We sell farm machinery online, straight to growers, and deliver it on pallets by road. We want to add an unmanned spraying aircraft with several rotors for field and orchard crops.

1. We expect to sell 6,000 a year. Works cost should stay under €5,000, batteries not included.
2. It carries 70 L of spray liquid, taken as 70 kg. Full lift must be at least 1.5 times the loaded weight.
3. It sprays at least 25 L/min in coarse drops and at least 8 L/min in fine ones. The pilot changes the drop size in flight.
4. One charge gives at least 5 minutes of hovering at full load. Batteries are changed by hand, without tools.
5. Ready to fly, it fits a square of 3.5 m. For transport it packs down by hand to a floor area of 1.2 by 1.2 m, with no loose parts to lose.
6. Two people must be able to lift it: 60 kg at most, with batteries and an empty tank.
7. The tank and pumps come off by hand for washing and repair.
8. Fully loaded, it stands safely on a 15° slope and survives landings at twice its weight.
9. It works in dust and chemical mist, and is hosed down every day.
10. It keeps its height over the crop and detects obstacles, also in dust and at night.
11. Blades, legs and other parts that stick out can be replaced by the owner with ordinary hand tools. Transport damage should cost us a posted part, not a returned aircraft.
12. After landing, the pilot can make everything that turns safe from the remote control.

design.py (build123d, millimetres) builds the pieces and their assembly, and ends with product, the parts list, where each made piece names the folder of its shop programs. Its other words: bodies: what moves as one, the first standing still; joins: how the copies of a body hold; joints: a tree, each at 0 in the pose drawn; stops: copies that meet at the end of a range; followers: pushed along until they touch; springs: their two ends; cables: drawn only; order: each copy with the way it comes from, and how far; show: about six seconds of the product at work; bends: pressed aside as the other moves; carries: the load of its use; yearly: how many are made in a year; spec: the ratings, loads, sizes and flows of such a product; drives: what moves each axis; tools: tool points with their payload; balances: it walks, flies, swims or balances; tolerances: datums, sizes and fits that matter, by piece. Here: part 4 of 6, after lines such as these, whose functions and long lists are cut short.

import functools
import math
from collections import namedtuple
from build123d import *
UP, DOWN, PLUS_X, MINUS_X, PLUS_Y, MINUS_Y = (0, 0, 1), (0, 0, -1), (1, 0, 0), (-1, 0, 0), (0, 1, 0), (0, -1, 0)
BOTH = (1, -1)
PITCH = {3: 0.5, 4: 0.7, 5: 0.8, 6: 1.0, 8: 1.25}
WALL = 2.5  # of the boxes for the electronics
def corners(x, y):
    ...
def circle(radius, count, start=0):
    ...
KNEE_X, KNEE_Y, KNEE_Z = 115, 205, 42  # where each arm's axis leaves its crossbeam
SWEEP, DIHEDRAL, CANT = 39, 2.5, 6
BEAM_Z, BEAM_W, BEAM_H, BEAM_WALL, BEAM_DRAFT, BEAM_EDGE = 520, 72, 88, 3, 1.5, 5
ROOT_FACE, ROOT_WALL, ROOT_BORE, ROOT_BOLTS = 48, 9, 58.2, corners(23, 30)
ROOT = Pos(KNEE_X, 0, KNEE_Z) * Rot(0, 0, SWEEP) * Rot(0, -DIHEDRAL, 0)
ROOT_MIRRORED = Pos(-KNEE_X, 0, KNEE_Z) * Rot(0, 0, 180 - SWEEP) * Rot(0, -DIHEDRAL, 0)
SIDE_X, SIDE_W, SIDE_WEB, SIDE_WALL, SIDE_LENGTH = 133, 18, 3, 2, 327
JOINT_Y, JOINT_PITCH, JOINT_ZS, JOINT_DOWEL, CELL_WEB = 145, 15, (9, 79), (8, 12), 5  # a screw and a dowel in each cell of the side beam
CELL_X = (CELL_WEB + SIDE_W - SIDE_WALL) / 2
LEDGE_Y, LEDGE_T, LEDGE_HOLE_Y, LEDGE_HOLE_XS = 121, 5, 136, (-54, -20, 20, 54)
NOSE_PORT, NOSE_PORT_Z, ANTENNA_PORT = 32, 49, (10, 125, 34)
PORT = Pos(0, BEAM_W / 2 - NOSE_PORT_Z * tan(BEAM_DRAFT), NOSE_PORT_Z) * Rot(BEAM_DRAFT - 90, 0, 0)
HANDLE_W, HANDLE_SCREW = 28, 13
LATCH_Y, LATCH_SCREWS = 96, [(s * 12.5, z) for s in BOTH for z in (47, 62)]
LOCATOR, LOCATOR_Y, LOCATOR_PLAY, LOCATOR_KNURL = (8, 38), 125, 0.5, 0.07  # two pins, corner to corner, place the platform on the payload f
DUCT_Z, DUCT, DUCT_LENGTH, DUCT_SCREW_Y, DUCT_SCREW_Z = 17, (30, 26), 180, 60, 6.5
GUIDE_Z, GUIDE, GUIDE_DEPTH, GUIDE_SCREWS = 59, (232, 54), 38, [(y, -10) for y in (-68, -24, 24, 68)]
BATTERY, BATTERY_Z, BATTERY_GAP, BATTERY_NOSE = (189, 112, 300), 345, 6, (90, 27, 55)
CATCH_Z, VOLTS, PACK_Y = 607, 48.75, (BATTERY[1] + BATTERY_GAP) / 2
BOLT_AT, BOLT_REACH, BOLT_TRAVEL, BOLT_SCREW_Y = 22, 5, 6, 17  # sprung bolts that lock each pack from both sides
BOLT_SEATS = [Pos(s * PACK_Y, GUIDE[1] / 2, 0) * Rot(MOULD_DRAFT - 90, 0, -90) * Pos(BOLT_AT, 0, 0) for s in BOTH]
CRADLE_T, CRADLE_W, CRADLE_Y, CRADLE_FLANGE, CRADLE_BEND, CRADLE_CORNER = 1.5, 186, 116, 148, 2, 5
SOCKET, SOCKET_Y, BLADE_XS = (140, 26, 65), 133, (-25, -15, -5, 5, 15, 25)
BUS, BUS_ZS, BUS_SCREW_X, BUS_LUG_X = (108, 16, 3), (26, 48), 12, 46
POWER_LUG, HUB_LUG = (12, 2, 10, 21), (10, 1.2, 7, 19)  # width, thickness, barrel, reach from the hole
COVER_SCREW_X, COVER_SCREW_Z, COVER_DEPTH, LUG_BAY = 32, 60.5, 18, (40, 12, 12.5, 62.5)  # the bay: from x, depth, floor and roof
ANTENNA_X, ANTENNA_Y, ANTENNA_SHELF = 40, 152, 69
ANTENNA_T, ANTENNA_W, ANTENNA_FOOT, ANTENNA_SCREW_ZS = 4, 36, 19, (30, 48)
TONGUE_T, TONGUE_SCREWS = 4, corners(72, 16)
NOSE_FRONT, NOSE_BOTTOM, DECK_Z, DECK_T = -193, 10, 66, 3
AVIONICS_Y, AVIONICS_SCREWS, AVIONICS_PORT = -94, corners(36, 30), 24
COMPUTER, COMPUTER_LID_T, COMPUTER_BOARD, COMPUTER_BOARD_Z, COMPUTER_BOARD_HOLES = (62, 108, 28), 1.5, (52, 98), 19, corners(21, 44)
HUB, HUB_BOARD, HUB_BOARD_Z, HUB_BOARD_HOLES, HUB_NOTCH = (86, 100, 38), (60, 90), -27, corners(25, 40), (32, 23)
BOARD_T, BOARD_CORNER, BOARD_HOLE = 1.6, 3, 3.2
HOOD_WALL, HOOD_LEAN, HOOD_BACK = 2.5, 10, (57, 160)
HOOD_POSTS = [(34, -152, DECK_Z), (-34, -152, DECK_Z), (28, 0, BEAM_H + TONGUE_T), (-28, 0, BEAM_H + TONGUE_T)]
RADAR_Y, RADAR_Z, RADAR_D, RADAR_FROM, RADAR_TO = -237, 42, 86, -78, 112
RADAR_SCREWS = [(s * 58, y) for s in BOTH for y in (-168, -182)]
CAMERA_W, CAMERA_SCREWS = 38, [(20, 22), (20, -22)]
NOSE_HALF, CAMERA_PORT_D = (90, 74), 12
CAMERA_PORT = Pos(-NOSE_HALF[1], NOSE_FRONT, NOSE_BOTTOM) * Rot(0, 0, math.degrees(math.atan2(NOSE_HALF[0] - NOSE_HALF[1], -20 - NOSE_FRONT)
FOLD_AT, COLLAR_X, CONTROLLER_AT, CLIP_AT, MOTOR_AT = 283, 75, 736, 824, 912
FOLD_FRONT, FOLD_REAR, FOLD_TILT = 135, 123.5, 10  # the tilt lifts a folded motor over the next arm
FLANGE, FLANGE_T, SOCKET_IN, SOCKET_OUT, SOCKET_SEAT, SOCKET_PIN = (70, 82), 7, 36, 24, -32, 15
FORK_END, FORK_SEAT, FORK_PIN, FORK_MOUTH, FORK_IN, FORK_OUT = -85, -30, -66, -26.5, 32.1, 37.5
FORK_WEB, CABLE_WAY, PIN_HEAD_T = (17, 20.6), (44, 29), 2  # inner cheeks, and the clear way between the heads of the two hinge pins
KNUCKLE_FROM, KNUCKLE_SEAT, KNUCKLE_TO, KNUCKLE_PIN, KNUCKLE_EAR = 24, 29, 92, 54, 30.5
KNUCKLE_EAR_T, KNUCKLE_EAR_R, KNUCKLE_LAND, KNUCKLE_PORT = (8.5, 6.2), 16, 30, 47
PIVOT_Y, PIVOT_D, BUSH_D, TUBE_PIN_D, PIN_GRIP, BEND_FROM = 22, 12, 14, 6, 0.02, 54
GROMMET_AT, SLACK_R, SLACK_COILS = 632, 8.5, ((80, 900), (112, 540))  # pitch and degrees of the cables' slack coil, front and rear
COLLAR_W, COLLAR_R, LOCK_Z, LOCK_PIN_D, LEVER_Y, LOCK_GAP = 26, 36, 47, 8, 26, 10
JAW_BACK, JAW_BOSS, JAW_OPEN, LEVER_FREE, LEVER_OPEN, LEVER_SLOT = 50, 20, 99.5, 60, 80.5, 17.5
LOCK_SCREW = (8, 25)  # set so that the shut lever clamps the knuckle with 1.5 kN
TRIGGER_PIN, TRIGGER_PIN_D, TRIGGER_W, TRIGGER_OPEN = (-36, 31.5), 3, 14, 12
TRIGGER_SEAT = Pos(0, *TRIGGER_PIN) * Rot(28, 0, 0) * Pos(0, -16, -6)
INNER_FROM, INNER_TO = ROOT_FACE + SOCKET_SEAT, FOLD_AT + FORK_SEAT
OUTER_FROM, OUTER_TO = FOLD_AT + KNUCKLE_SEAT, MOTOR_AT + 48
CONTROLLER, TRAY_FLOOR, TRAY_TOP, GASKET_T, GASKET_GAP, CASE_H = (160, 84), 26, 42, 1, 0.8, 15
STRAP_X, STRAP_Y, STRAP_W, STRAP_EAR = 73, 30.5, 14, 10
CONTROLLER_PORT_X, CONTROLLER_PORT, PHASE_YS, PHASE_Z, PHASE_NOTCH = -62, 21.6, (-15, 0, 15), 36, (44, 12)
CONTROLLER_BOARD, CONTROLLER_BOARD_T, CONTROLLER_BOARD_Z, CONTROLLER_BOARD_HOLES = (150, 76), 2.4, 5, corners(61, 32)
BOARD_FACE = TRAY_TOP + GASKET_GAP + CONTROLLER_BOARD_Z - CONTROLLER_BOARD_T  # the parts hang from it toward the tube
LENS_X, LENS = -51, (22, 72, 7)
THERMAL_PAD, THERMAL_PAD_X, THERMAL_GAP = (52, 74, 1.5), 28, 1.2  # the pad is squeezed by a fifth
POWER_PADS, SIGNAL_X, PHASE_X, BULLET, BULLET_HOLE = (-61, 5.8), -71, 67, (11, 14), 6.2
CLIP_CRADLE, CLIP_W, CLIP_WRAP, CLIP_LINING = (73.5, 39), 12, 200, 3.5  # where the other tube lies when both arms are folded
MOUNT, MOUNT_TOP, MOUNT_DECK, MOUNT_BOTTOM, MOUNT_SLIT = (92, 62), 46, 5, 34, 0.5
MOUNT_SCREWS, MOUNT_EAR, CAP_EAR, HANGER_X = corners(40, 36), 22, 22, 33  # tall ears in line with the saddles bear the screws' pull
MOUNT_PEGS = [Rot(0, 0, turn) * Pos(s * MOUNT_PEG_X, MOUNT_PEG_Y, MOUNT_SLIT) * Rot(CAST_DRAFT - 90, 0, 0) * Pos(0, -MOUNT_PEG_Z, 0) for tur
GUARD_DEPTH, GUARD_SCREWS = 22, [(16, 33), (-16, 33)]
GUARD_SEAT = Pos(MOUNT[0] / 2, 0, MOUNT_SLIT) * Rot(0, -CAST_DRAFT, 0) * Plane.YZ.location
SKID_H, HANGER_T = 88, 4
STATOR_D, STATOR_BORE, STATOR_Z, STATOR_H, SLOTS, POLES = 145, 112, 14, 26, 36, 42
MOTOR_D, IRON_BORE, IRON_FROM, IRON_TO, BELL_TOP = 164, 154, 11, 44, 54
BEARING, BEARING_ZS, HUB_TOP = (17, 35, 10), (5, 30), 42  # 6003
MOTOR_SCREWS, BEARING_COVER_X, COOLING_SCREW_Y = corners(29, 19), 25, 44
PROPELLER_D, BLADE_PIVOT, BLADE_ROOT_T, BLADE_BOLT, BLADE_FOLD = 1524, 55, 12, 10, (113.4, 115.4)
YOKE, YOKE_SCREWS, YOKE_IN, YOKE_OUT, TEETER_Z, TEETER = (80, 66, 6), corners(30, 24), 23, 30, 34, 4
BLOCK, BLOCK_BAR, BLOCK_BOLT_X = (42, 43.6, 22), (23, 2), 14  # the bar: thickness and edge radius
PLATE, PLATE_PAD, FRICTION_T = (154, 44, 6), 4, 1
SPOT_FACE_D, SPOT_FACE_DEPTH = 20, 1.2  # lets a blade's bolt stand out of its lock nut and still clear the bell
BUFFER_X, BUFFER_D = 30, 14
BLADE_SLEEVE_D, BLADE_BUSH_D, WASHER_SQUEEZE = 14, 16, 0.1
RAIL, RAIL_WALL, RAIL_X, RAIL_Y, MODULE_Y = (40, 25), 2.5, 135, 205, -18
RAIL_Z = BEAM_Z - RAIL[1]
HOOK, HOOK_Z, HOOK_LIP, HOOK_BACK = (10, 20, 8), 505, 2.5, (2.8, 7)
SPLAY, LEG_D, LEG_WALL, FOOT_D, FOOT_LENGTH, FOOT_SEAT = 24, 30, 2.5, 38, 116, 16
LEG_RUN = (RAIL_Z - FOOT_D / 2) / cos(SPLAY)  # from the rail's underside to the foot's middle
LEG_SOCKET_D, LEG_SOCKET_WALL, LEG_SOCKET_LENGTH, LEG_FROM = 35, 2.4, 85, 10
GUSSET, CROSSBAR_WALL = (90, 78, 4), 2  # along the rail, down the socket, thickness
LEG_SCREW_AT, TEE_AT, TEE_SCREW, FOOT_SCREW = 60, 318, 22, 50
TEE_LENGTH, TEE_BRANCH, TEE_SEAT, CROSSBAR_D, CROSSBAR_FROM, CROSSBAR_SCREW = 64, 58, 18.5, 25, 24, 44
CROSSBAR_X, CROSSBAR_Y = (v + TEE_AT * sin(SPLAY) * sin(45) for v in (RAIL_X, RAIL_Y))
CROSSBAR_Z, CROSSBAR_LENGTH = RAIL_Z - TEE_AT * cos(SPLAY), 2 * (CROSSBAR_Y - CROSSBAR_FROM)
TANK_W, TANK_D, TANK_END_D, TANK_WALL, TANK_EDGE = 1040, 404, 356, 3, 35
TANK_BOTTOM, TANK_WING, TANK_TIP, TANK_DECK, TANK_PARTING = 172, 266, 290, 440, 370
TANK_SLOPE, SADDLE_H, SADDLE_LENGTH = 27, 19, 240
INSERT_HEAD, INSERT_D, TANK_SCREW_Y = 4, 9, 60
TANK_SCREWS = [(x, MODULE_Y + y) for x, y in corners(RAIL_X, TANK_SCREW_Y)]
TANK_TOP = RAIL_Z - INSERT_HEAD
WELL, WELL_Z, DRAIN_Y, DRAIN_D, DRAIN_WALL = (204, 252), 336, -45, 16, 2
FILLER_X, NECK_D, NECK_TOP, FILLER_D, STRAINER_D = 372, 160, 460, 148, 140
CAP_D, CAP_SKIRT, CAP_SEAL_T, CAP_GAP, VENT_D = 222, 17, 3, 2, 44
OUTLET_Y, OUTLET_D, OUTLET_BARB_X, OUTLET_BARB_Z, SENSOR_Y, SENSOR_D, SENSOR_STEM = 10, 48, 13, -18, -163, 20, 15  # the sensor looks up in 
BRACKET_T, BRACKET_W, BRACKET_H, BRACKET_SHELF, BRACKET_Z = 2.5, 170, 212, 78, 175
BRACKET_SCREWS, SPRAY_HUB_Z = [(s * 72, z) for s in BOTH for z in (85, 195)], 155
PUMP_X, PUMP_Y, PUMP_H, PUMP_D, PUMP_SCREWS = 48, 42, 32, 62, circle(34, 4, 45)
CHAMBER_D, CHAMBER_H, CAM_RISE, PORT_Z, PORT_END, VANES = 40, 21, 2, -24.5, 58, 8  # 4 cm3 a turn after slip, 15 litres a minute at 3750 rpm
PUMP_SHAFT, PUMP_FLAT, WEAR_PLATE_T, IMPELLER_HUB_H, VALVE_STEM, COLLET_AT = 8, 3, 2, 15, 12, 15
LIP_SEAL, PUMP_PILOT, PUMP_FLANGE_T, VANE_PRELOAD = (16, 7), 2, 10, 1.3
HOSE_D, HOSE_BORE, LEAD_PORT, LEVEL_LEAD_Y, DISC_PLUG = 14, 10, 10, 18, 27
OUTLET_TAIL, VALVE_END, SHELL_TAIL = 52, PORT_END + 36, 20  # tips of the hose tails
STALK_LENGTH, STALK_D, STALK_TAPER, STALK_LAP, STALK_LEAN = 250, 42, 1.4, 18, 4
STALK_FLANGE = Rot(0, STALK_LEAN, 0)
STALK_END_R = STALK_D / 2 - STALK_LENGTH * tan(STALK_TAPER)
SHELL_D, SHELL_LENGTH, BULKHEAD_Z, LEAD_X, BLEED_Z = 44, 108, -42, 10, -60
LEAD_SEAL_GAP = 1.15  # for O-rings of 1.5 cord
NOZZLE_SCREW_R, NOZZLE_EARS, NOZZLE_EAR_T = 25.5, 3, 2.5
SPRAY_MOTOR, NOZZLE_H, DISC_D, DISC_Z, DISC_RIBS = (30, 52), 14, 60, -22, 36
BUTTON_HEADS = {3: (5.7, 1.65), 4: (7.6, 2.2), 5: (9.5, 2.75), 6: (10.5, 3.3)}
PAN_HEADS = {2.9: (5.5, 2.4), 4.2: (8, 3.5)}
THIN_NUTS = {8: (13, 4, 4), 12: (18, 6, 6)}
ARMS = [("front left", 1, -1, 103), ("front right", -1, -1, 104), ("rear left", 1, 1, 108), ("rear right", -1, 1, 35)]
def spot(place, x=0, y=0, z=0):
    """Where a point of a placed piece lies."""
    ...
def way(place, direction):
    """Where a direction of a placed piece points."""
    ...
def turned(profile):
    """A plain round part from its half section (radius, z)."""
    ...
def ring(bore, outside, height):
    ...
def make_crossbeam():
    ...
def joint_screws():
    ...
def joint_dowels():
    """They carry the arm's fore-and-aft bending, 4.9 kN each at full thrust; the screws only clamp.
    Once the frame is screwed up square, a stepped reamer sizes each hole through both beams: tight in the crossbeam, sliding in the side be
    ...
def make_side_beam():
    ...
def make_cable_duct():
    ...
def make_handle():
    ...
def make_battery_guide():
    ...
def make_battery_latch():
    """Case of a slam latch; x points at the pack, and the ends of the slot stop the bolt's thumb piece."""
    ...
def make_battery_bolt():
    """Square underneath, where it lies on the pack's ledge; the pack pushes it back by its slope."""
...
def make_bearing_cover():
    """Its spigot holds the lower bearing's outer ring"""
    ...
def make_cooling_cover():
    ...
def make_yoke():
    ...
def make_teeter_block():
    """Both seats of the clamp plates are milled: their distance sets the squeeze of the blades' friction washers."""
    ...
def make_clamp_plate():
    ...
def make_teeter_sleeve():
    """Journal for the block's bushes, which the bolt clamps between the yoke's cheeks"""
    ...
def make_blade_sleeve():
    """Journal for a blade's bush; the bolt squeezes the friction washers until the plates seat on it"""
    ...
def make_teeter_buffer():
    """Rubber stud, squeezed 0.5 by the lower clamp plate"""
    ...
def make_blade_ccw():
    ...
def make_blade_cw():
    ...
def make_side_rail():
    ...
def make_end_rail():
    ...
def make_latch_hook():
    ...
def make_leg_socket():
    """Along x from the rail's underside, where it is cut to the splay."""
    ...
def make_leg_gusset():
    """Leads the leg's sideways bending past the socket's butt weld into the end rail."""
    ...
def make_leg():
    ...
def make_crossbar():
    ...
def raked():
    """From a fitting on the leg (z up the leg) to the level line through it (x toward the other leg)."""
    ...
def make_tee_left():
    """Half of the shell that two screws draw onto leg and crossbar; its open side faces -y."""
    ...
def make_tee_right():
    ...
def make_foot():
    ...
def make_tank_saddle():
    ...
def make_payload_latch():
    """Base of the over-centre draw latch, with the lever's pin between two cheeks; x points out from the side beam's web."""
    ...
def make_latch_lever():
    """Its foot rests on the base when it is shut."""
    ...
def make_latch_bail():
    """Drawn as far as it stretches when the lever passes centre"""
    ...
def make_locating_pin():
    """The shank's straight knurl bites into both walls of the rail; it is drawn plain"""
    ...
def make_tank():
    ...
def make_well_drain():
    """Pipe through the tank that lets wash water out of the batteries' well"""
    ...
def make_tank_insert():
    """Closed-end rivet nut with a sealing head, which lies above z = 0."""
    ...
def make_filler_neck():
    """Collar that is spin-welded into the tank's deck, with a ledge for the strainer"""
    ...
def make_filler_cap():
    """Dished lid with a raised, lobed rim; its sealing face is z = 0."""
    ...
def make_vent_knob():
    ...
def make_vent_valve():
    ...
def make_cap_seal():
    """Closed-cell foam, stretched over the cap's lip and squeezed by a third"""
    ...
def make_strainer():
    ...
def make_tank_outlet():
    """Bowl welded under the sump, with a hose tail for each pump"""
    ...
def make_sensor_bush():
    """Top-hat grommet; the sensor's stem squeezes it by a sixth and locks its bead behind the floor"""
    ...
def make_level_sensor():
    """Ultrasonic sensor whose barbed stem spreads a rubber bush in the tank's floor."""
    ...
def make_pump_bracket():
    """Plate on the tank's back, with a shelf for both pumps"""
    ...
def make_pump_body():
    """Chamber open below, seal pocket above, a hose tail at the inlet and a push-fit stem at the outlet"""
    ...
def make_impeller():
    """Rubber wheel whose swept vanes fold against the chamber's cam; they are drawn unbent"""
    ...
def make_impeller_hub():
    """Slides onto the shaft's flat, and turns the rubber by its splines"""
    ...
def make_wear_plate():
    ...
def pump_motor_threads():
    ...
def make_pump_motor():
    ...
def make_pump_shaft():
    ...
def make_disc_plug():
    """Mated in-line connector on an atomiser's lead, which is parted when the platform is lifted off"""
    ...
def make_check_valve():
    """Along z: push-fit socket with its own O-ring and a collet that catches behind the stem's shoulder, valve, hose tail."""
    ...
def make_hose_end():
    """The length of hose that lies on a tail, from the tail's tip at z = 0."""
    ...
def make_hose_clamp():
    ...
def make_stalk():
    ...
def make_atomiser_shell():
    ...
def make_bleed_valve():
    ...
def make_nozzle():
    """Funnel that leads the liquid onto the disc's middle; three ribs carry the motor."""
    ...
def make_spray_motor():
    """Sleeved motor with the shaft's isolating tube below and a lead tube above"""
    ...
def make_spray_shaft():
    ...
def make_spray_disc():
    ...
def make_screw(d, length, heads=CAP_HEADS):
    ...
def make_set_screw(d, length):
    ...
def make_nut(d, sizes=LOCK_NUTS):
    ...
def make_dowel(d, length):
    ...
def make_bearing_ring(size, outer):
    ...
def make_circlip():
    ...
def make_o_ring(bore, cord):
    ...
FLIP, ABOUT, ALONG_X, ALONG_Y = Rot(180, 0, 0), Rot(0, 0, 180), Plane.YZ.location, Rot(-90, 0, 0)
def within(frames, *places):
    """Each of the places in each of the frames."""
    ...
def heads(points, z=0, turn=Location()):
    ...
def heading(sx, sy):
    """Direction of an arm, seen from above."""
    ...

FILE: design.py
def leg_frame(sx, sy):
    """x runs down the leg from the rail's underside, z leans outward."""
    return MODULE * Pos(sx * RAIL_X, sy * RAIL_Y, RAIL_Z) * Rot(0, 0, math.degrees(math.atan2(sy, sx))) * Rot(0, 90 - SPLAY, 0)


def leg_fitting(leg, sy, distance):
    """z runs up the leg, x toward the other leg on that side."""
    up, inward = Vector(way(leg, MINUS_X)), Vector(0, -sy, 0)
    return Plane(spot(leg, distance), x_dir=inward - up * inward.dot(up), z_dir=up).location


def gusset_frame(leg, sx):
    inward = Vector(-sx, 0, 0)
    return Plane(spot(leg), x_dir=inward, z_dir=inward.cross(Vector(way(leg, PLUS_X)))).offset(-GUSSET[2] / 2).location


HANDS = [-sx * sy for _, sx, sy, _ in ARMS]  # 1: the arm folds to its left, and its rotor turns anticlockwise
PAIR = [Location(), ABOUT]
MODULE = Pos(0, MODULE_Y, 0)
MODULE_PAIR = within([MODULE], *PAIR)
CROSSBEAMS = within(PAIR, Pos(0, KNEE_Y, BEAM_Z))
SIDES = within(PAIR, Pos(SIDE_X, 0, BEAM_Z))
SOCKETS = within(PAIR, Pos(0, SOCKET_Y, BEAM_Z + LEDGE_T))
BUSES = within(SOCKETS, *(Pos(0, SOCKET[1] / 2, z) * ALONG_Y for z in BUS_ZS))
BUS_ENDS, LINKED_ENDS, HUB_ENDS = within(BUSES, *PAIR), (0, 3, 5, 6), (4, 7)  # minus is linked on the left, plus on the right
BUS_COVERS = within(SOCKETS, Pos(0, SOCKET[1] / 2, COVER_SCREW_Z) * ALONG_Y * ABOUT)
GUIDES = within(SIDES, Pos(0, 0, GUIDE_Z) * ABOUT * ALONG_X)
BOLTS = [GUIDES[n] * BOLT_SEATS[n == pack] for pack in range(2) for n in range(2)]
LATCHES = within(SIDES, Pos(0, LATCH_Y, 0) * Pos(SIDE_WEB, 0, 0), Pos(SIDE_WEB, -LATCH_Y, 0))
MASTS = [beam * Pos(0, -s * ANTENNA_Y, 0) for beam, s in zip(SIDES, BOTH)]
NOSE = Pos(0, -KNEE_Y, BEAM_Z)
AVIONICS = NOSE * Pos(0, AVIONICS_Y, DECK_Z)
COMPUTER_AT = AVIONICS * Pos(0, 0, COMPUTER_LID_T + GASKET_GAP)
SQUEEZED = Pos(0, 0, (GASKET_GAP - GASKET_T) / 2)  # a gasket on its seat
RADAR = NOSE * Pos(0, RADAR_Y, RADAR_Z)
ROOTS = [CROSSBEAMS[sy < 0] * (ROOT if sx == sy else ROOT_MIRRORED) for _, sx, sy, _ in ARMS]
FLANGES = within(ROOTS, Pos(ROOT_FACE, 0, 0) * ALONG_X)
AXES = [root * Rot(hand * FOLD_TILT, 0, 0) for root, hand in zip(ROOTS, HANDS)]
CANTED = [root * Rot(hand * CANT, 0, 0) for root, hand in zip(ROOTS, HANDS)]
FOLDS = [axis * Pos(FOLD_AT, 0, 0) * Rot(90 - 90 * hand, 0, 0) for axis, hand in zip(AXES, HANDS)]
PIVOTS = [axis * Pos(FOLD_AT, hand * PIVOT_Y, 0) for axis, hand in zip(AXES, HANDS)]
EARS = within(PIVOTS, Location(), FLIP)
COLLARS = [axis * Pos(FOLD_AT + COLLAR_X, 0, 0) * Rot(0, 0, 90 - 90 * hand) for axis, hand in zip(AXES, HANDS)]
CONTROLLERS = within(CANTED, Pos(CONTROLLER_AT, 0, 0))
CASES = within(CONTROLLERS, Pos(0, 0, TRAY_TOP + GASKET_GAP))
POWER_STAGES = within(CONTROLLERS, Pos(0, 0, BOARD_FACE) * FLIP)
CLIPS = [axis * Pos(CLIP_AT, 0, 0) * FLIP * Rot(0, 0, 90 - 90 * sx) for axis, (_, sx, _, _) in zip(AXES, ARMS)]
MOUNTS = within(CANTED, Pos(MOTOR_AT, 0, 0))
MOTORS = within(MOUNTS, Pos(0, 0, MOUNT_TOP))
ROTORS = [motor * Rot(0, 0, blades - heading(sx, sy)) for motor, (_, sx, sy, blades) in zip(MOTORS, ARMS)]
YOKES = within(ROTORS, Pos(0, 0, BELL_TOP))
TEETERS = within(YOKES, Pos(0, 0, TEETER_Z))
BLADES = within(TEETERS, *within(PAIR, Pos(BLADE_PIVOT, 0, 0)))
HANGERS = within(MOUNTS, Pos(0, 0, -MOUNT_BOTTOM))
STALKS = within(HANGERS[2:], STALK_FLANGE.inverse())
SHELLS = within(STALKS, Pos(0, 0, STALK_LAP - STALK_LENGTH) * ABOUT)
NOZZLES = within(SHELLS, Pos(0, 0, -SHELL_LENGTH))
LEGS = [leg_frame(sx, sy) for _, sx, sy, _ in ARMS]
TEES = [leg_fitting(leg, arm[2], TEE_AT) for leg, arm in zip(LEGS, ARMS)]
FEET = [leg_fitting(leg, arm[2], LEG_RUN) for leg, arm in zip(LEGS, ARMS)]
GEAR_SCREWS = [pair for leg, tee, foot, hand in zip(LEGS, TEES, FEET, HANDS) for pair in (
    (tee * raked() * Pos(CROSSBAR_SCREW, 0, 0), TEE_SEAT), (leg * Pos(LEG_SCREW_AT, 0, 0) * Rot(90 + 90 * hand, 0, 0), LEG_SOCKET_D / 2),
    (tee * Pos(0, 0, TEE_SCREW), TEE_SEAT), (foot * Pos(0, 0, FOOT_SCREW), 18))]
CROSSBARS = within(MODULE_PAIR, Pos(CROSSBAR_X, 0, CROSSBAR_Z))
FILLERS = [Pos(s * FILLER_X, MODULE_Y, TANK_DECK) for s in BOTH]
CAPS = within(FILLERS, Pos(0, 0, NECK_TOP - TANK_DECK + CAP_GAP))
BRACKET = MODULE * Pos(0, TANK_D / 2 + INSERT_HEAD, BRACKET_Z)
PUMPS = [BRACKET * Pos(s * PUMP_X, PUMP_Y, 0) for s in BOTH]
HUBS = [AVIONICS * Pos(0, 0, -DECK_T - GASKET_GAP), BRACKET * Pos(0, BRACKET_T + GASKET_GAP, SPRAY_HUB_Z) * Rot(90, 0, 0)]
HUB_MOUTHS = within(HUBS, *within(PAIR, Pos(0, HUB[1] / 2, 0)))
OUTLET = Pos(0, OUTLET_Y, TANK_BOTTOM)
TAILS = [tail for s, pump, shell in zip(BOTH, PUMPS, SHELLS) for tail in (
    OUTLET * Pos(s * OUTLET_BARB_X, OUTLET_TAIL, OUTLET_BARB_Z) * ALONG_Y, pump * ABOUT * Pos(0, PORT_END, PORT_Z) * ALONG_Y,
    pump * Pos(0, VALVE_END, PORT_Z) * ALONG_Y, shell * Pos(0, 0, SHELL_TAIL) * Rot(0, 0, 90))]
PLATE_FACE = BLOCK[2] / 2 + PLATE[2]

PLACES = {
    "Side rail": within(MODULE_PAIR, Pos(RAIL_X, 0, RAIL_Z + RAIL[1] / 2) * Rot(0, 0, -90)),
    "End rail": within(MODULE_PAIR, Pos(0, RAIL_Y, RAIL_Z + RAIL[1] / 2)),

    "Latch hook": within(PAIR, *(Pos(RAIL_X + (RAIL[0] + HOOK[0]) / 2, s * LATCH_Y, HOOK_Z) for s in BOTH)),
    "Locating pin": within(PAIR, Pos(SIDE_X + CELL_X, LOCATOR_Y, RAIL_Z)),
    "Leg socket": LEGS,
    "Leg gusset": [gusset_frame(leg, arm[1]) for leg, arm in zip(LEGS, ARMS)],
    "Leg": within(LEGS, Pos(LEG_FROM, 0, 0)),
    "Tee left": TEES,
    "Tee right": TEES,
    "Foot": FEET,
    "Crossbar": [TEES[k] * raked() * Pos(CROSSBAR_FROM, 0, 0) for k in (0, 1)],
    "Gear screw": [at * ALONG_Y * Pos(0, 0, half) for at, half in GEAR_SCREWS],
    "Gear nut": [at * ALONG_Y * FLIP * Pos(0, 0, half) for at, half in GEAR_SCREWS],
    "Tank saddle": within(CROSSBARS, Rot(0, -TANK_SLOPE, 0)),
    "Tank": [Location()],
    "Well drain": [Pos(0, DRAIN_Y, TANK_BOTTOM - DRAIN_WALL)],
    "Tank insert": [*heads(TANK_SCREWS, TANK_TOP), *(BRACKET * Pos(x, -INSERT_HEAD, z) * ALONG_Y for x, z in BRACKET_SCREWS)],
    "Tank screw": [*heads(TANK_SCREWS, RAIL_Z + RAIL_WALL), *(BRACKET * Pos(x, BRACKET_T, z) * ALONG_Y for x, z in BRACKET_SCREWS)],
    "Filler neck": FILLERS,
    "Strainer": within(FILLERS, Pos(0, 0, 3)),
    "Filler cap": CAPS,
    "Cap seal": within(CAPS, Pos(0, 0, -CAP_SEAL_T)),
    "Vent valve": CAPS,
    "Vent knob": within(CAPS, Pos(0, 0, 3)),
    "Tank outlet": [OUTLET],
    "Sensor bush": [Pos(0, SENSOR_Y, TANK_BOTTOM)],
    "Level sensor": [Pos(0, SENSOR_Y, TANK_BOTTOM)],
    "Pump bracket": [BRACKET],
    "Pump motor": within(PUMPS, Pos(0, 0, BRACKET_T)),
    "Pump shaft": PUMPS,
    "Pump body": PUMPS,
    "Lip seal": within(PUMPS, Pos(0, 0, -LIP_SEAL[1] - PUMP_PILOT)),
    "Impeller": within(PUMPS, Pos(0, 0, -0.1 - PUMP_H)),
    "Impeller hub": within(PUMPS, Pos(0, 0, 0.1 - PUMP_H)),
    "Pump O-ring": within(PUMPS, Pos(0, 0, 0.8 - PUMP_H)),
    "Wear plate": within(PUMPS, Pos(0, 0, -PUMP_H - WEAR_PLATE_T)),
    "Pump screw": within(PUMPS, *heads(PUMP_SCREWS, -PUMP_H - WEAR_PLATE_T, FLIP)),
    "Check valve": within(PUMPS, Pos(0, PORT_END - 20, PORT_Z) * ALONG_Y),
    "Disc plug": [Pos(s * 34, 213, 446) * Rot(-9, s * 22, 0) for s in BOTH],
    "Hose end": TAILS,
    "Hose clamp": within(TAILS, Pos(0, 0, -14)),
    "Hub box": HUBS,
    "Hub board": [HUBS[0] * Pos(0, 0, HUB_BOARD_Z)],
    "Spray board": [HUBS[1] * Pos(0, 0, HUB_BOARD_Z)],
    "Hub board screw": within(HUBS, *heads(HUB_BOARD_HOLES, HUB_BOARD_Z + BOARD_T)),
    "Hub screw": [*within([COMPUTER_AT], *heads(AVIONICS_SCREWS, 4)), *within(HUBS[1:], *heads(AVIONICS_SCREWS, BRACKET_T + GASKET_GAP))],
    "Crossbeam": CROSSBEAMS,
    "Side beam": SIDES,
    "Beam screw": [*within(SIDES, *(Pos(CELL_WEB, y, z) * ALONG_X for y, z in joint_screws())), *(beam * Pos(SIDE_WEB, s * JOINT_Y, z) * ALONG_X for beam, s in zip(SIDES, BOTH) for z in ANTENNA_SCREW_ZS)],
    "Beam dowel": within(SIDES, *(Pos(CELL_WEB - JOINT_DOWEL[1], y, z) * ALONG_X for y, z in joint_dowels())),
    "Latch nut": within(LATCHES, *(Pos(-SIDE_WEB, y, z) * ALONG_X * FLIP for y, z in LATCH_SCREWS)),
    "Payload latch": LATCHES,
    "Latch lever": LATCHES,
    "Latch bail": LATCHES,
    "Latch screw": within(LATCHES, *(Pos(2, y, z) * ALONG_X for y, z in LATCH_SCREWS)),
    "Cable duct": within(SIDES, Pos(0, 0, DUCT_Z)),
    "Duct screw": within(SIDES, *(Pos(-1.5, s * DUCT_SCREW_Y, DUCT_Z + DUCT_SCREW_Z) * ALONG_X * FLIP for s in BOTH)),
    "Duct nut": within(SIDES, *(Pos(SIDE_WEB, s * DUCT_SCREW_Y, DUCT_Z + DUCT_SCREW_Z) * ALONG_X for s in BOTH)),
    "Battery guide": GUIDES,
    "Guide screw": within(GUIDES, *heads(GUIDE_SCREWS, -SIDE_WEB, FLIP)),
    "Battery latch": BOLTS,
    "Battery bolt": BOLTS,
    "Battery latch screw": within(BOLTS, *within(PAIR, Pos(0, BOLT_SCREW_Y, 3))),
    "Battery latch nut": within(BOLTS, *within(PAIR, Pos(0, BOLT_SCREW_Y, -WALL) * FLIP)),
    "Battery cradle": [Pos(0, 0, BATTERY_Z)],
    "Battery socket": SOCKETS,
    "Socket screw": within(PAIR, *heads([(x, LEDGE_HOLE_Y) for x in LEDGE_HOLE_XS], BEAM_Z - CRADLE_T, FLIP)),
    "Bus bar": BUSES,
    "Arm lug": within(BUS_ENDS, Pos(BUS_LUG_X, 0, BUS[2])),
    "Link lug": [BUS_ENDS[n] * Pos(BUS_LUG_X, 0, 0) * FLIP for n in LINKED_ENDS],
    "Hub lug": [BUS_ENDS[n] * Pos(BUS_LUG_X, 0, 0) * FLIP for n in HUB_ENDS],
    "Lug screw": [end * Pos(BUS_LUG_X, 0, -POWER_LUG[1] * (n in LINKED_ENDS) - HUB_LUG[1] * (n in HUB_ENDS)) * FLIP for n, end in enumerate(BUS_ENDS)],
    "Lug nut": within(BUS_ENDS, Pos(BUS_LUG_X, 0, BUS[2] + POWER_LUG[1])),
    "Bus screw": within(BUS_ENDS, Pos(BUS_SCREW_X, 0, BUS[2])),
    "Bus cover": BUS_COVERS,
    "Bus cover screw": within(BUS_COVERS, *within(PAIR, Pos(COVER_SCREW_X, 0, COVER_DEPTH))),
    "Battery": within(PAIR, Pos(0, PACK_Y, BATTERY_Z)),
    "Payload plug": [CROSSBEAMS[0] * PORT],
    "Plug nut": [CROSSBEAMS[0] * PORT * Pos(0, 0, -BEAM_WALL) * FLIP],
    "Port grommet": [CROSSBEAMS[1] * PORT * Pos(0, 0, -BEAM_WALL)],
    "Deck grommet": [AVIONICS * Pos(0, 0, -DECK_T)],
    "Camera grommet": [NOSE * CAMERA_PORT],
    "Antenna grommet": [beam * Pos(0, -s * ANTENNA_PORT[1], ANTENNA_PORT[2]) * ALONG_X for beam, s in zip(SIDES, BOTH)],
    "Lead grommet": [BRACKET * Pos(0, LEVEL_LEAD_Y, 0)],
    "Hub seal": HUB_MOUTHS[3:],
    "Payload seal": HUB_MOUTHS[2:3],
    "Sensor seal": HUB_MOUTHS[1:2],
    "Loom seal": HUB_MOUTHS[:1],
    "Hub gasket": within(HUBS, SQUEEZED),
    "Breather": within(HUBS, Pos(0, 0, WALL - HUB[2])),
    "Handle": [Pos(s * KNEE_X, 0, BEAM_Z + BEAM_H) for s in BOTH],
    "Handle screw": within(CROSSBEAMS, *heads(corners(KNEE_X, HANDLE_SCREW), BEAM_H + 4)),
    "Antenna bracket": MASTS,
    "Antenna screw": [beam * Pos(SIDE_WEB + ANTENNA_T, -s * JOINT_Y, z) * ALONG_X for beam, s in zip(SIDES, BOTH) for z in ANTENNA_SCREW_ZS],
    "Antenna": within(MASTS, Pos(ANTENNA_X, 0, ANTENNA_SHELF)),
    "Antenna nut": within(MASTS, Pos(ANTENNA_X, 0, ANTENNA_SHELF - ANTENNA_T) * FLIP),
    "Hood frame": [NOSE],
    "Hood frame screw": within([NOSE], *heads(TONGUE_SCREWS, BEAM_H + TONGUE_T)),
    "Computer lid": [AVIONICS],
    "Computer gasket": [AVIONICS * Pos(0, 0, COMPUTER_LID_T) * SQUEEZED],
    "Computer case": [COMPUTER_AT],
    "Computer board": [COMPUTER_AT * Pos(0, 0, COMPUTER_BOARD_Z) * FLIP],
    "Computer board screw": within([COMPUTER_AT], *heads(COMPUTER_BOARD_HOLES, COMPUTER_BOARD_Z - BOARD_T, FLIP)),
    "Hood": [NOSE],
    "Grille": [NOSE * hood_front(HOOD_WALL).location],
    "Hood screw": [NOSE * Pos(x, y, z - (DECK_T if y else TONGUE_T + BEAM_WALL)) * FLIP for x, y, z in HOOD_POSTS],
    "Radar": [RADAR],
    "Radar scanner": [RADAR],
    "Radar screw": within([NOSE], *heads(RADAR_SCREWS, DECK_Z + 5)),
    "Camera unit": [RADAR * Pos(RADAR_FROM, 0, 0)],
    "Camera screw": [RADAR * Pos(RADAR_FROM - 7, y, z) * ALONG_X * FLIP for y, z in CAMERA_SCREWS],
    "Arm socket": FLANGES,
    "Root bolt": within(FLANGES, *heads(ROOT_BOLTS, FLANGE_T)),
    "Inner tube CCW": [axis * Pos(INNER_FROM, 0, 0) for axis, hand in zip(AXES, HANDS) if hand > 0],
    "Inner tube CW": [axis * Pos(INNER_FROM, 0, 0) for axis, hand in zip(AXES, HANDS) if hand < 0],
    "Tube pin": [at * ALONG_Y * Pos(0, 0, -28) for root, fold in zip(ROOTS, FOLDS) for at in (root * Pos(ROOT_FACE + SOCKET_PIN, 0, 0), fold * Pos(FORK_PIN, 0, 0), fold * Pos(KNUCKLE_PIN, 0, 0))],
    "Hinge fork": FOLDS,
    "Knuckle": FOLDS,
    "Hinge bush": within(EARS, Pos(0, 0, KNUCKLE_EAR)),
    "Hinge shim": within(EARS, Pos(0, 0, KNUCKLE_EAR + 1)),
    "Hinge pin": within(EARS, Pos(0, 0, CABLE_WAY[1] / 2 + PIN_HEAD_T) * FLIP),
    "Hinge washer": within(EARS, Pos(0, 0, FORK_OUT)),
    "Hinge screw": within(EARS, Pos(0, 0, FORK_OUT + 1.6)),
    "Jaw": COLLARS,
    "Lock screw": within(COLLARS, Pos(0, KNUCKLE_LAND + LOCK_SCREW[1], 0) * ALONG_Y),
    "Lock screw nut": within(COLLARS, Pos(0, JAW_BACK, 0) * ALONG_Y),
    "Lock lever": COLLARS,
    "Collar pin": within(COLLARS, *(Pos(-12, 0, s * LOCK_Z) * ALONG_X for s in BOTH)),
    "Lever pin": within(COLLARS, Pos(-12, LEVER_Y, LOCK_Z) * ALONG_X),
    "Safety catch": COLLARS,
    "Catch pin": within(COLLARS, Pos(-TRIGGER_W / 2, *TRIGGER_PIN) * ALONG_X),
    "Catch spring": within(COLLARS, TRIGGER_SEAT),
    "Outer tube": [axis * Pos(OUTER_FROM, 0, 0) for axis, hand in zip(AXES, HANDS) if hand > 0],
    "Outer tube mirrored": [axis * Pos(OUTER_FROM, 0, 0) for axis, hand in zip(AXES, HANDS) if hand < 0],
    "Arm grommet": within(AXES, Pos(GROMMET_AT, 0, 0) * ALONG_X),
    "Controller tray": CONTROLLERS,
    "Phase seal": within(CONTROLLERS, Pos(CONTROLLER[0] / 2, 0, TRAY_TOP) * Rot(0, 0, -90)),
    "Controller gasket": within(CONTROLLERS, Pos(0, 0, TRAY_TOP) * SQUEEZED),
    "Controller case": CASES,
    "Thermal pad": within(CASES, Pos(THERMAL_PAD_X, 0, CONTROLLER_BOARD_Z)),
    "Controller board": within(CASES, Pos(0, 0, CONTROLLER_BOARD_Z) * FLIP),
    "Battery plug": within(POWER_STAGES, *(Pos(POWER_PADS[0], s * POWER_PADS[1]) for s in BOTH)),
    "Phase plug": within(POWER_STAGES, *(Pos(PHASE_X, y) for y in PHASE_YS)),
    "Controller board screw": within(POWER_STAGES, *heads(CONTROLLER_BOARD_HOLES)),
    "Lamp lens": within(CASES, Pos(LENS_X, 0, CASE_H)),
    "Strap": [at for box, clip in zip(CONTROLLERS, CLIPS) for at in (box * Pos(STRAP_X, 0, 0), box * Pos(-STRAP_X, 0, 0), clip)],
    "Controller screw": within(CONTROLLERS, *heads(corners(STRAP_X, STRAP_Y), -STRAP_EAR, FLIP)),
    "Arm clip": CLIPS,
    "Clip lining": within(CLIPS, Pos(0, *CLIP_CRADLE)),
    "Clip screw": within(CLIPS, *heads([(0, STRAP_Y), (0, -STRAP_Y)], -STRAP_EAR, FLIP)),
    "Motor mount": MOUNTS,
    "Mount cap": within(MOUNTS, FLIP),
    "Mount screw": within(MOUNTS, *heads(MOUNT_SCREWS, -CAP_EAR, FLIP)),
    "Mount side screw": within(MOUNTS, *MOUNT_PEGS),
    "Front end guard": within(MOUNTS[:2], GUARD_SEAT),
    "Rear end guard": within(MOUNTS[2:], GUARD_SEAT),
    "Guard screw": within(within(MOUNTS, GUARD_SEAT), *heads(GUARD_SCREWS, 3)),
    "Skid": HANGERS[:2],
    "Hanger screw": within(HANGERS, *heads([(HANGER_X, 0), (-HANGER_X, 0)], -HANGER_T, FLIP)),
    "Motor base": MOTORS,
    "Motor screw": within(MOTORS, *heads(MOTOR_SCREWS, -MOUNT_DECK, FLIP)),
    "Stator": within(MOTORS, Pos(0, 0, STATOR_Z)),
    "Motor bearing outer": within(MOTORS, *(Pos(0, 0, z) for z in BEARING_ZS)),
    "Motor bearing inner": within(MOTORS, *(Pos(0, 0, z) for z in BEARING_ZS)),
    "Bearing spacer": within(MOTORS, Pos(0, 0, BEARING_ZS[0] + BEARING[2])),
    "Bearing cover": MOTORS,
    "Cooling cover": MOTORS,
    "Cover screw": within(MOTORS, *heads(motor_base_small_holes(), -2, FLIP)),
    "Motor shaft": ROTORS,
    "Circlip": within(ROTORS, Pos(0, 0, BEARING_ZS[0] - 1)),
    "Motor bell": ROTORS,
    "Magnet ring": within(ROTORS, Pos(0, 0, IRON_FROM)),
    "Yoke": YOKES,
    "Yoke screw": within(YOKES, *heads(YOKE_SCREWS, YOKE[2])),
    "Teeter buffer": within(YOKES, *within(PAIR, Pos(BUFFER_X, 0, YOKE[2]))),
    "Teeter bolt": within(TEETERS, ALONG_Y * Pos(0, 0, YOKE_OUT)),
    "Teeter nut": within(TEETERS, ALONG_Y * FLIP * Pos(0, 0, YOKE_OUT)),
    "Teeter sleeve": within(TEETERS, ALONG_Y * Pos(0, 0, -YOKE_IN)),
    "Teeter bush": within(TEETERS, *within(PAIR, ALONG_Y * Pos(0, 0, BLOCK[1] / 2))),
    "Teeter block": TEETERS,
    "Clamp plate": within(TEETERS, Pos(0, 0, BLOCK[2] / 2), FLIP * Pos(0, 0, BLOCK[2] / 2)),
    "Clamp bolt": within(TEETERS, *within(PAIR, Pos(BLOCK_BOLT_X, 0, -PLATE_FACE) * FLIP)),
    "Clamp nut": within(TEETERS, *within(PAIR, Pos(BLOCK_BOLT_X, 0, PLATE_FACE))),
    "Blade bolt": within(BLADES, Pos(0, 0, PLATE_FACE - SPOT_FACE_DEPTH)),
    "Blade nut": within(BLADES, FLIP * Pos(0, 0, PLATE_FACE - SPOT_FACE_DEPTH)),
    "Friction washer": within(BLADES, Pos(0, 0, BLADE_ROOT_T / 2), FLIP * Pos(0, 0, BLADE_ROOT_T / 2)),
    "Blade sleeve": within(BLADES, Pos(0, 0, -BLADE_ROOT_T / 2 - FRICTION_T)),
    "Blade bush": within(BLADES, Pos(0, 0, -BLADE_ROOT_T / 2)),
    "Blade CCW": [blade for k, blade in enumerate(BLADES) if HANDS[k // 2] > 0],
    "Blade CW": [blade for k, blade in enumerate(BLADES) if HANDS[k // 2] < 0],
    "Stalk": STALKS,
    "Atomiser shell": SHELLS,
    "Atomiser screw": within(SHELLS, *within(PAIR, Pos(0, STALK_END_R + 2.95, -STALK_LAP / 2) * ALONG_Y)),
    "Bleed valve": within(SHELLS, Pos(SHELL_D / 2 - 0.75, 0, BLEED_Z) * ALONG_X),
    "Lead O-ring": within(SHELLS, Pos(LEAD_X, 0, BULKHEAD_Z - 3 - LEAD_SEAL_GAP / 2)),
    "Spray motor": NOZZLES,
    "Spray shaft": NOZZLES,
    "Nozzle": NOZZLES,
    "Nozzle O-ring": within(NOZZLES, Pos(0, 0, LEAD_SEAL_GAP / 2)),
    "Nozzle screw": within(NOZZLES, *heads(circle(NOZZLE_SCREW_R, NOZZLE_EARS), -NOZZLE_EAR_T, FLIP)),
    "Spray disc": within(NOZZLES, Pos(0, 0, DISC_Z)),
    "Disc nut": within(NOZZLES, Pos(0, 0, DISC_Z) * FLIP),
}


def placed(name, piece):
    return [place * piece for place in PLACES[name]]


if __name__ == "__main__":
    assembly = Compound(children=[
        *placed("Side rail", make_side_rail()),  # Side rail
        *placed("End rail", make_end_rail()),  # End rail
        *placed("Latch hook", make_latch_hook()),  # Latch hook
        *placed("Locating pin", make_locating_pin()),  # Locating pin
        *placed("Leg socket", make_leg_socket()),  # Leg socket
        *placed("Leg gusset", make_leg_gusset()),  # Leg gusset
        *placed("Leg", make_leg()),  # Leg
        *placed("Tee left", make_tee_left()),  # Tee left
        *placed("Tee right", make_tee_right()),  # Tee right
        *placed("Foot", make_foot()),  # Foot
        *placed("Crossbar", make_crossbar()),  # Crossbar
        *placed("Gear screw", make_screw(4, 45)),  # Gear screw
        *placed("Gear nut", make_nut(4)),  # Gear nut
        *placed("Tank saddle", make_tank_saddle()),  # Tank saddle
        *placed("Tank", make_tank()),  # Tank
        *placed("Well drain", make_well_drain()),  # Well drain
        *placed("Filler neck", make_filler_neck()),  # Filler neck
        *placed("Tank insert", make_tank_insert()),  # Tank insert
        *placed("Tank screw", make_screw(5, 12)),  # Tank screw
        *placed("Strainer", make_strainer()),  # Strainer
        *placed("Filler cap", make_filler_cap()),  # Filler cap
        *placed("Cap seal", make_cap_seal()),  # Cap seal
        *placed("Vent valve", make_vent_valve()),  # Vent valve
        *placed("Vent knob", make_vent_knob()),  # Vent knob
        *placed("Tank outlet", make_tank_outlet()),  # Tank outlet
        *placed("Sensor bush", make_sensor_bush()),  # Sensor bush
        *placed("Level sensor", make_level_sensor()),  # Level sensor
        *placed("Pump bracket", make_pump_bracket()),  # Pump bracket
        *placed("Pump motor", make_pump_motor()),  # Pump motor
        *placed("Pump shaft", make_pump_shaft()),  # Pump shaft
        *placed("Pump body", make_pump_body()),  # Pump body
        *placed("Lip seal", ring(PUMP_SHAFT, *LIP_SEAL)),  # Lip seal
        *placed("Impeller", make_impeller()),  # Impeller
        *placed("Impeller hub", make_impeller_hub()),  # Impeller hub
        *placed("Pump O-ring", make_o_ring(44, 2)),  # Pump O-ring
        *placed("Wear plate", make_wear_plate()),  # Wear plate
        *placed("Pump screw", make_screw(4, 45)),  # Pump screw
        *placed("Check valve", make_check_valve()),  # Check valve
        *placed("Disc plug", make_disc_plug()),  # Disc plug
        *placed("Hose end", make_hose_end()),  # Hose end
        *placed("Hose clamp", make_hose_clamp()),  # Hose clamp
        *placed("Hub box", make_hub_box()),  # Hub box
        *placed("Hub board", make_hub_board()),  # Hub board
        *placed("Spray board", make_spray_board()),  # Spray board
        *placed("Hub board screw", make_screw(2.9, 9.5, PAN_HEADS)),  # Hub board screw
        *placed("Hub screw", make_screw(4.2, 19, PAN_HEADS)),  # Hub screw
        *placed("Crossbeam", make_crossbeam()),  # Crossbeam
        *placed("Side beam", make_side_beam()),  # Side beam
        *placed("Beam screw", make_screw(5, 12)),  # Beam screw
        *placed("Beam dowel", make_dowel(*JOINT_DOWEL)),  # Beam dowel
        *placed("Latch nut", turned([(2.5, -0.9), (3.2, -0.9), (3.2, 0), (4.35, 0), (4.35, 2), (2.5, 2)])),  # Latch nut
        *placed("Payload latch", make_payload_latch()),  # Payload latch
        *placed("Latch lever", make_latch_lever()),  # Latch lever
        *placed("Latch bail", make_latch_bail()),  # Latch bail
        *placed("Latch screw", make_screw(5, 8, BUTTON_HEADS)),  # Latch screw
        *placed("Cable duct", make_cable_duct()),  # Cable duct
        *placed("Duct screw", make_screw(4, 10, BUTTON_HEADS)),  # Duct screw
        *placed("Duct nut", make_nut(4)),  # Duct nut
        *placed("Battery guide", make_battery_guide()),  # Battery guide
        *placed("Guide screw", make_screw(4.2, 13, PAN_HEADS)),  # Guide screw
        *placed("Battery latch", make_battery_latch()),  # Battery latch
        *placed("Battery bolt", make_battery_bolt()),  # Battery bolt
        *placed("Battery latch screw", make_screw(4, 12, BUTTON_HEADS)),  # Battery latch screw
        *placed("Battery latch nut", make_nut(4)),  # Battery latch nut
        *placed("Battery cradle", make_battery_cradle()),  # Battery cradle
        *placed("Battery socket", make_battery_socket()),  # Battery socket
        *placed("Socket screw", make_screw(4, 12, BUTTON_HEADS)),  # Socket screw
        *placed("Bus bar", make_bus_bar()),  # Bus bar
        *placed("Arm lug", make_lug(*POWER_LUG)),  # Arm lug
        *placed("Link lug", make_lug(*POWER_LUG)),  # Link lug
        *placed("Hub lug", make_lug(*HUB_LUG)),  # Hub lug
        *placed("Lug screw", make_screw(5, 14)),  # Lug screw
        *placed("Lug nut", make_nut(5)),  # Lug nut
        *placed("Bus screw", make_screw(5, 10, BUTTON_HEADS)),  # Bus screw
        *placed("Bus cover", make_bus_cover()),  # Bus cover
        *placed("Bus cover screw", make_screw(3, 25, BUTTON_HEADS)),  # Bus cover screw
        *placed("Battery", make_battery()),  # Battery
        *placed("Payload plug", make_payload_plug()),  # Payload plug
        *placed("Plug nut", make_plug_nut()),  # Plug nut
        *placed("Port grommet", make_grommet(NOSE_PORT - 3, NOSE_PORT, BEAM_WALL)),  # Port grommet
        *placed("Deck grommet", make_grommet(AVIONICS_PORT - 3, AVIONICS_PORT, DECK_T + COMPUTER_LID_T)),  # Deck grommet
        *placed("Camera grommet", make_grommet(6.2, CAMERA_PORT_D, DECK_T)),  # Camera grommet
        *placed("Antenna grommet", make_grommet(6.2, ANTENNA_PORT[0], SIDE_WEB)),  # Antenna grommet
        *placed("Lead grommet", make_grommet(6.2, LEAD_PORT, BRACKET_T)),  # Lead grommet
        *placed("Hub seal", make_hub_seal()),  # Hub seal
        *placed("Payload seal", make_payload_seal()),  # Payload seal
        *placed("Sensor seal", make_sensor_seal()),  # Sensor seal
        *placed("Loom seal", make_loom_seal()),  # Loom seal
        *placed("Hub gasket", make_hub_gasket()),  # Hub gasket
        *placed("Breather", make_breather()),  # Breather
        *placed("Handle", make_handle()),  # Handle
        *placed("Handle screw", make_screw(5, 14)),  # Handle screw
        *placed("Antenna bracket", make_antenna_bracket()),  # Antenna bracket
        *placed("Antenna screw", make_screw(5, 14)),  # Antenna screw
        *placed("Antenna", make_antenna()),  # Antenna
        *placed("Antenna nut", make_nut(12, THIN_NUTS)),  # Antenna nut
        *placed("Hood frame", make_hood_frame()),  # Hood frame
        *placed("Hood frame screw", make_screw(5, 16)),  # Hood frame screw
        *placed("Computer lid", make_computer_lid()),  # Computer lid
        *placed("Computer gasket", make_computer_gasket()),  # Computer gasket
        *placed("Computer case", make_computer_case()),  # Computer case
        *placed("Computer board", make_computer_board()),  # Computer board
        *placed("Computer board screw", make_screw(3, 6, BUTTON_HEADS)),  # Computer board screw
        *placed("Hood", make_hood()),  # Hood
        *placed("Grille", make_grille()),  # Grille
        *placed("Hood screw", make_screw(2.9, 16, PAN_HEADS)),  # Hood screw
        *placed("Radar", make_radar()),  # Radar

        *placed("Radar scanner", make_radar_scanner()),  # Radar scanner
        *placed("Radar screw", make_screw(4, 14)),  # Radar screw
        *placed("Camera unit", make_camera_unit()),  # Camera unit
        *placed("Camera screw", make_screw(4, 14)),  # Camera screw
        *placed("Arm socket", make_arm_socket()),  # Arm socket
        *placed("Root bolt", make_screw(6, 16)),  # Root bolt
        *placed("Inner tube CCW", make_inner_tube_ccw()),  # Inner tube CCW
        *placed("Inner tube CW", make_inner_tube_cw()),  # Inner tube CW
        *placed("Tube pin", make_dowel(TUBE_PIN_D, 56)),  # Tube pin
        *placed("Hinge fork", make_hinge_fork()),  # Hinge fork
        *placed("Knuckle", make_knuckle()),  # Knuckle
        *placed("Hinge bush", make_flanged_bush()),  # Hinge bush
        *placed("Hinge shim", ring(PIVOT_D + 0.1, 18, 0.5)),  # Hinge shim
        *placed("Hinge pin", make_hinge_pin()),  # Hinge pin
        *placed("Hinge washer", ring(6.4, 18, 1.6)),  # Hinge washer
        *placed("Hinge screw", make_screw(6, 12, BUTTON_HEADS)),  # Hinge screw
        *placed("Jaw", make_jaw()),  # Jaw
        *placed("Lock screw", make_set_screw(*LOCK_SCREW)),  # Lock screw
        *placed("Lock screw nut", make_nut(8, THIN_NUTS)),  # Lock screw nut
        *placed("Lock lever", make_lock_lever()),  # Lock lever
        *placed("Collar pin", make_dowel(LOCK_PIN_D, 24)),  # Collar pin
        *placed("Lever pin", make_dowel(LOCK_PIN_D, 24)),  # Lever pin
        *placed("Safety catch", make_safety_catch()),  # Safety catch
        *placed("Catch pin", make_dowel(TRIGGER_PIN_D, TRIGGER_W)),  # Catch pin
        *placed("Catch spring", make_catch_spring()),  # Catch spring
        *placed("Outer tube", make_outer_tube()),  # Outer tube
        *placed("Outer tube mirrored", make_outer_tube_mirrored()),  # Outer tube mirrored
        *placed("Arm grommet", make_arm_grommet()),  # Arm grommet
        *placed("Controller tray", make_controller_tray()),  # Controller tray
        *placed("Phase seal", make_phase_seal()),  # Phase seal
        *placed("Controller gasket", make_controller_gasket()),  # Controller gasket
        *placed("Controller case", make_controller_case()),  # Controller case
        *placed("Thermal pad", make_thermal_pad()),  # Thermal pad
        *placed("Controller board", make_controller_board()),  # Controller board
        *placed("Battery plug", make_bullet_plug(angled=False)),  # Battery plug
        *placed("Phase plug", make_bullet_plug(angled=True)),  # Phase plug
        *placed("Controller board screw", make_screw(3, 8, BUTTON_HEADS)),  # Controller board screw
        *placed("Lamp lens", make_lamp_lens()),  # Lamp lens
        *placed("Strap", make_strap()),  # Strap
        *placed("Controller screw", make_screw(4, 60)),  # Controller screw
        *placed("Arm clip", make_arm_clip()),  # Arm clip
        *placed("Clip lining", make_clip_lining()),  # Clip lining
        *placed("Clip screw", make_screw(4.2, 22, PAN_HEADS)),  # Clip screw
        *placed("Motor mount", make_motor_mount()),  # Motor mount
        *placed("Mount cap", make_mount_cap()),  # Mount cap
        *placed("Mount screw", make_screw(5, 35)),  # Mount screw
        *placed("Mount side screw", make_screw(5, 16, BUTTON_HEADS)),  # Mount side screw
        *placed("Front end guard", make_end_guard()),  # Front end guard
        *placed("Rear end guard", make_end_guard()),  # Rear end guard
        *placed("Guard screw", make_screw(3, 8)),  # Guard screw
        *placed("Skid", make_skid()),  # Skid
        *placed("Hanger screw", make_screw(5, 12)),  # Hanger screw
        *placed("Motor base", make_motor_base()),  # Motor base
        *placed("Motor screw", make_screw(6, 16)),  # Motor screw
        *placed("Stator", make_stator()),  # Stator
        *placed("Motor bearing outer", make_bearing_ring(BEARING, outer=True)),  # Motor bearing outer
        *placed("Motor bearing inner", make_bearing_ring(BEARING, outer=False)),  # Motor bearing inner
        *placed("Bearing spacer", make_bearing_spacer()),  # Bearing spacer
        *placed("Bearing cover", make_bearing_cover()),  # Bearing cover
        *placed("Cooling cover", make_cooling_cover()),  # Cooling cover
        *placed("Cover screw", make_screw(3, 8, BUTTON_HEADS)),  # Cover screw
        *placed("Motor shaft", make_motor_shaft()),  # Motor shaft
        *placed("Circlip", make_circlip()),  # Circlip
        *placed("Motor bell", make_motor_bell()),  # Motor bell
        *placed("Magnet ring", make_magnet_ring()),  # Magnet ring
        *placed("Yoke", make_yoke()),  # Yoke
        *placed("Yoke screw", make_screw(6, 16)),  # Yoke screw
        *placed("Teeter buffer", make_teeter_buffer()),  # Teeter buffer
        *placed("Teeter bolt", make_screw(8, 70)),  # Teeter bolt
        *placed("Teeter nut", make_nut(8)),  # Teeter nut
        *placed("Teeter sleeve", make_teeter_sleeve()),  # Teeter sleeve
        *placed("Teeter bush", make_flanged_bush()),  # Teeter bush
        *placed("Teeter block", make_teeter_block()),  # Teeter block
        *placed("Clamp plate", make_clamp_plate()),  # Clamp plate
        *placed("Clamp bolt", make_screw(6, 45)),  # Clamp bolt
        *placed("Clamp nut", make_nut(6)),  # Clamp nut
        *placed("Blade bolt", make_screw(10, 45)),  # Blade bolt
        *placed("Blade nut", make_nut(10)),  # Blade nut
        *placed("Friction washer", ring(BLADE_SLEEVE_D + 0.3, 38, FRICTION_T)),  # Friction washer
        *placed("Blade sleeve", make_blade_sleeve()),  # Blade sleeve
        *placed("Blade bush", ring(BLADE_SLEEVE_D + 0.02, BLADE_BUSH_D + 0.05, BLADE_ROOT_T)),  # Blade bush
        *placed("Blade CCW", make_blade_ccw()),  # Blade CCW
        *placed("Blade CW", make_blade_cw()),  # Blade CW
        *placed("Stalk", make_stalk()),  # Stalk
        *placed("Atomiser shell", make_atomiser_shell()),  # Atomiser shell
        *placed("Bleed valve", make_bleed_valve()),  # Bleed valve
        *placed("Atomiser screw", make_screw(2.9, 9.5, PAN_HEADS)),  # Atomiser screw
        *placed("Lead O-ring", make_o_ring(6, 1.5)),  # Lead O-ring
        *placed("Spray motor", make_spray_motor()),  # Spray motor
        *placed("Spray shaft", make_spray_shaft()),  # Spray shaft
        *placed("Nozzle", make_nozzle()),  # Nozzle
        *placed("Nozzle O-ring", make_o_ring(38, 1.5)),  # Nozzle O-ring
        *placed("Nozzle screw", make_screw(2.9, 9.5, PAN_HEADS)),  # Nozzle screw
        *placed("Spray disc", make_spray_disc()),  # Spray disc
        *placed("Disc nut", make_nut(4)),  # Disc nut
    ])

# ---------------------------------------------------------------- pieces

AL6061, AL5052, A380, NYLON, EPDM = "aluminium 6061-T6", "aluminium 5052-H32", "aluminium A380", "PA6-GF30", "rubber EPDM"
POWDER, ANODISED, BLACK, RED, RUBBER = "#202124 paint", "#1c1d20 anodised aluminium", "#1d1e20 plastic", "#e0283a plastic", "black rubber"
LIFT_MOTOR = "frameless brushless outrunner motor 145 x 26, 68 rpm/V, 48 V 4700 W"
PUMP_MOTOR = "sealed brushless pump motor 48 V 150 W 4000 rpm with driver and speed output"
DISC_MOTOR = "sleeved brushless motor 48 V 250 W 16000 rpm with driver and shaft seal"
BUSH = "flanged plain bush 12 x 14 x 9, PTFE-lined bronze"
RADAR_UNIT = "scanning imaging radar 24 GHz 100 m, 24 V 15 W, with its motor"
DRAW_LATCH = "over-centre draw latch 2 kN with a sprung wire bail"
SLAM_LATCH = "slam latch 500 N with a sprung sliding bolt and a hold-open detent"


def made(folder, material, finish, **more):
    return {"folder": folder, "material": material, "finish": finish, **more}


def bought(name, finish, material, grams, **more):
    return {"bought": name, "finish": finish, "material": material, "grams": grams, **more}


def standard(name):
    return {"bought": name, "finish": "stainless steel", "material": "stainless steel 304"}


def thread(male, d, pitch, start, end):
    return {"male": male, "d": d, "pitch": pitch, "from": start, "to": end}


def tapped_holes(bores):
    return [thread(False, b.tap, PITCH[b.tap], b.at, tuple(Vector(b.at) + Vector(b.along) * b.thread)) for b in bores]


PIECES = {
    "Side rail": made("side_rail", AL6061, POWDER),
    "End rail": made("end_rail", AL6061, POWDER),
    "Latch hook": made("latch_hook", AL6061, POWDER),
    "Locating pin": bought("knurled locating pin 8 x 38 with a conical nose", "stainless steel", "stainless steel 304", 13),
    "Leg socket": made("leg_socket", AL6061, POWDER),
    "Leg gusset": made("leg_gusset", AL5052, POWDER),
    "Leg": made("leg", AL6061, ANODISED),
    "Tee left": made("tee_left", NYLON, BLACK),
    "Tee right": made("tee_right", NYLON, BLACK),
    "Foot": made("foot", EPDM, RUBBER),
    "Crossbar": made("crossbar", AL6061, ANODISED),
    "Gear screw": standard("ISO4762 M4x45"),
    "Gear nut": standard("ISO10511 M4"),
    "Tank saddle": made("tank_saddle", EPDM, RUBBER),
    "Tank": made("tank", "HDPE", "#eceef2 plastic"),
    "Well drain": made("well_drain", "HDPE", "#eceef2 plastic"),
    "Filler neck": made("filler_neck", "HDPE", BLACK),
    "Tank insert": bought("closed-end sealing rivet nut M5", "stainless steel", "stainless steel 304", 8, threads=[thread(False, 5, 0.8, (0, 0, INSERT_HEAD), (0, 0, -9))]),
    "Tank screw": standard("ISO4762 M5x12"),
    "Strainer": bought("filler strainer basket 140 mm, 50 mesh", "light grey plastic", "PP", 45),
    "Filler cap": made("filler_cap", "PP", "#8c8780 plastic"),
    "Cap seal": made("cap_seal", "foam", RUBBER),
    "Vent valve": bought("umbrella valve 22 mm", RUBBER, "silicone", 1),
    "Vent knob": made("vent_knob", "PP", RED),
    "Tank outlet": made("tank_outlet", "HDPE", BLACK),
    "Sensor bush": bought("top-hat tank grommet 14 x 20", RUBBER, EPDM, 2.5),
    "Level sensor": bought("ultrasonic liquid level sensor 5 V 0.2 W", BLACK, "PP", 40),
    "Pump bracket": made("pump_bracket", AL5052, ANODISED),
    "Pump motor": bought(PUMP_MOTOR, ANODISED, AL6061, 340, threads=tapped_holes(pump_motor_threads())),
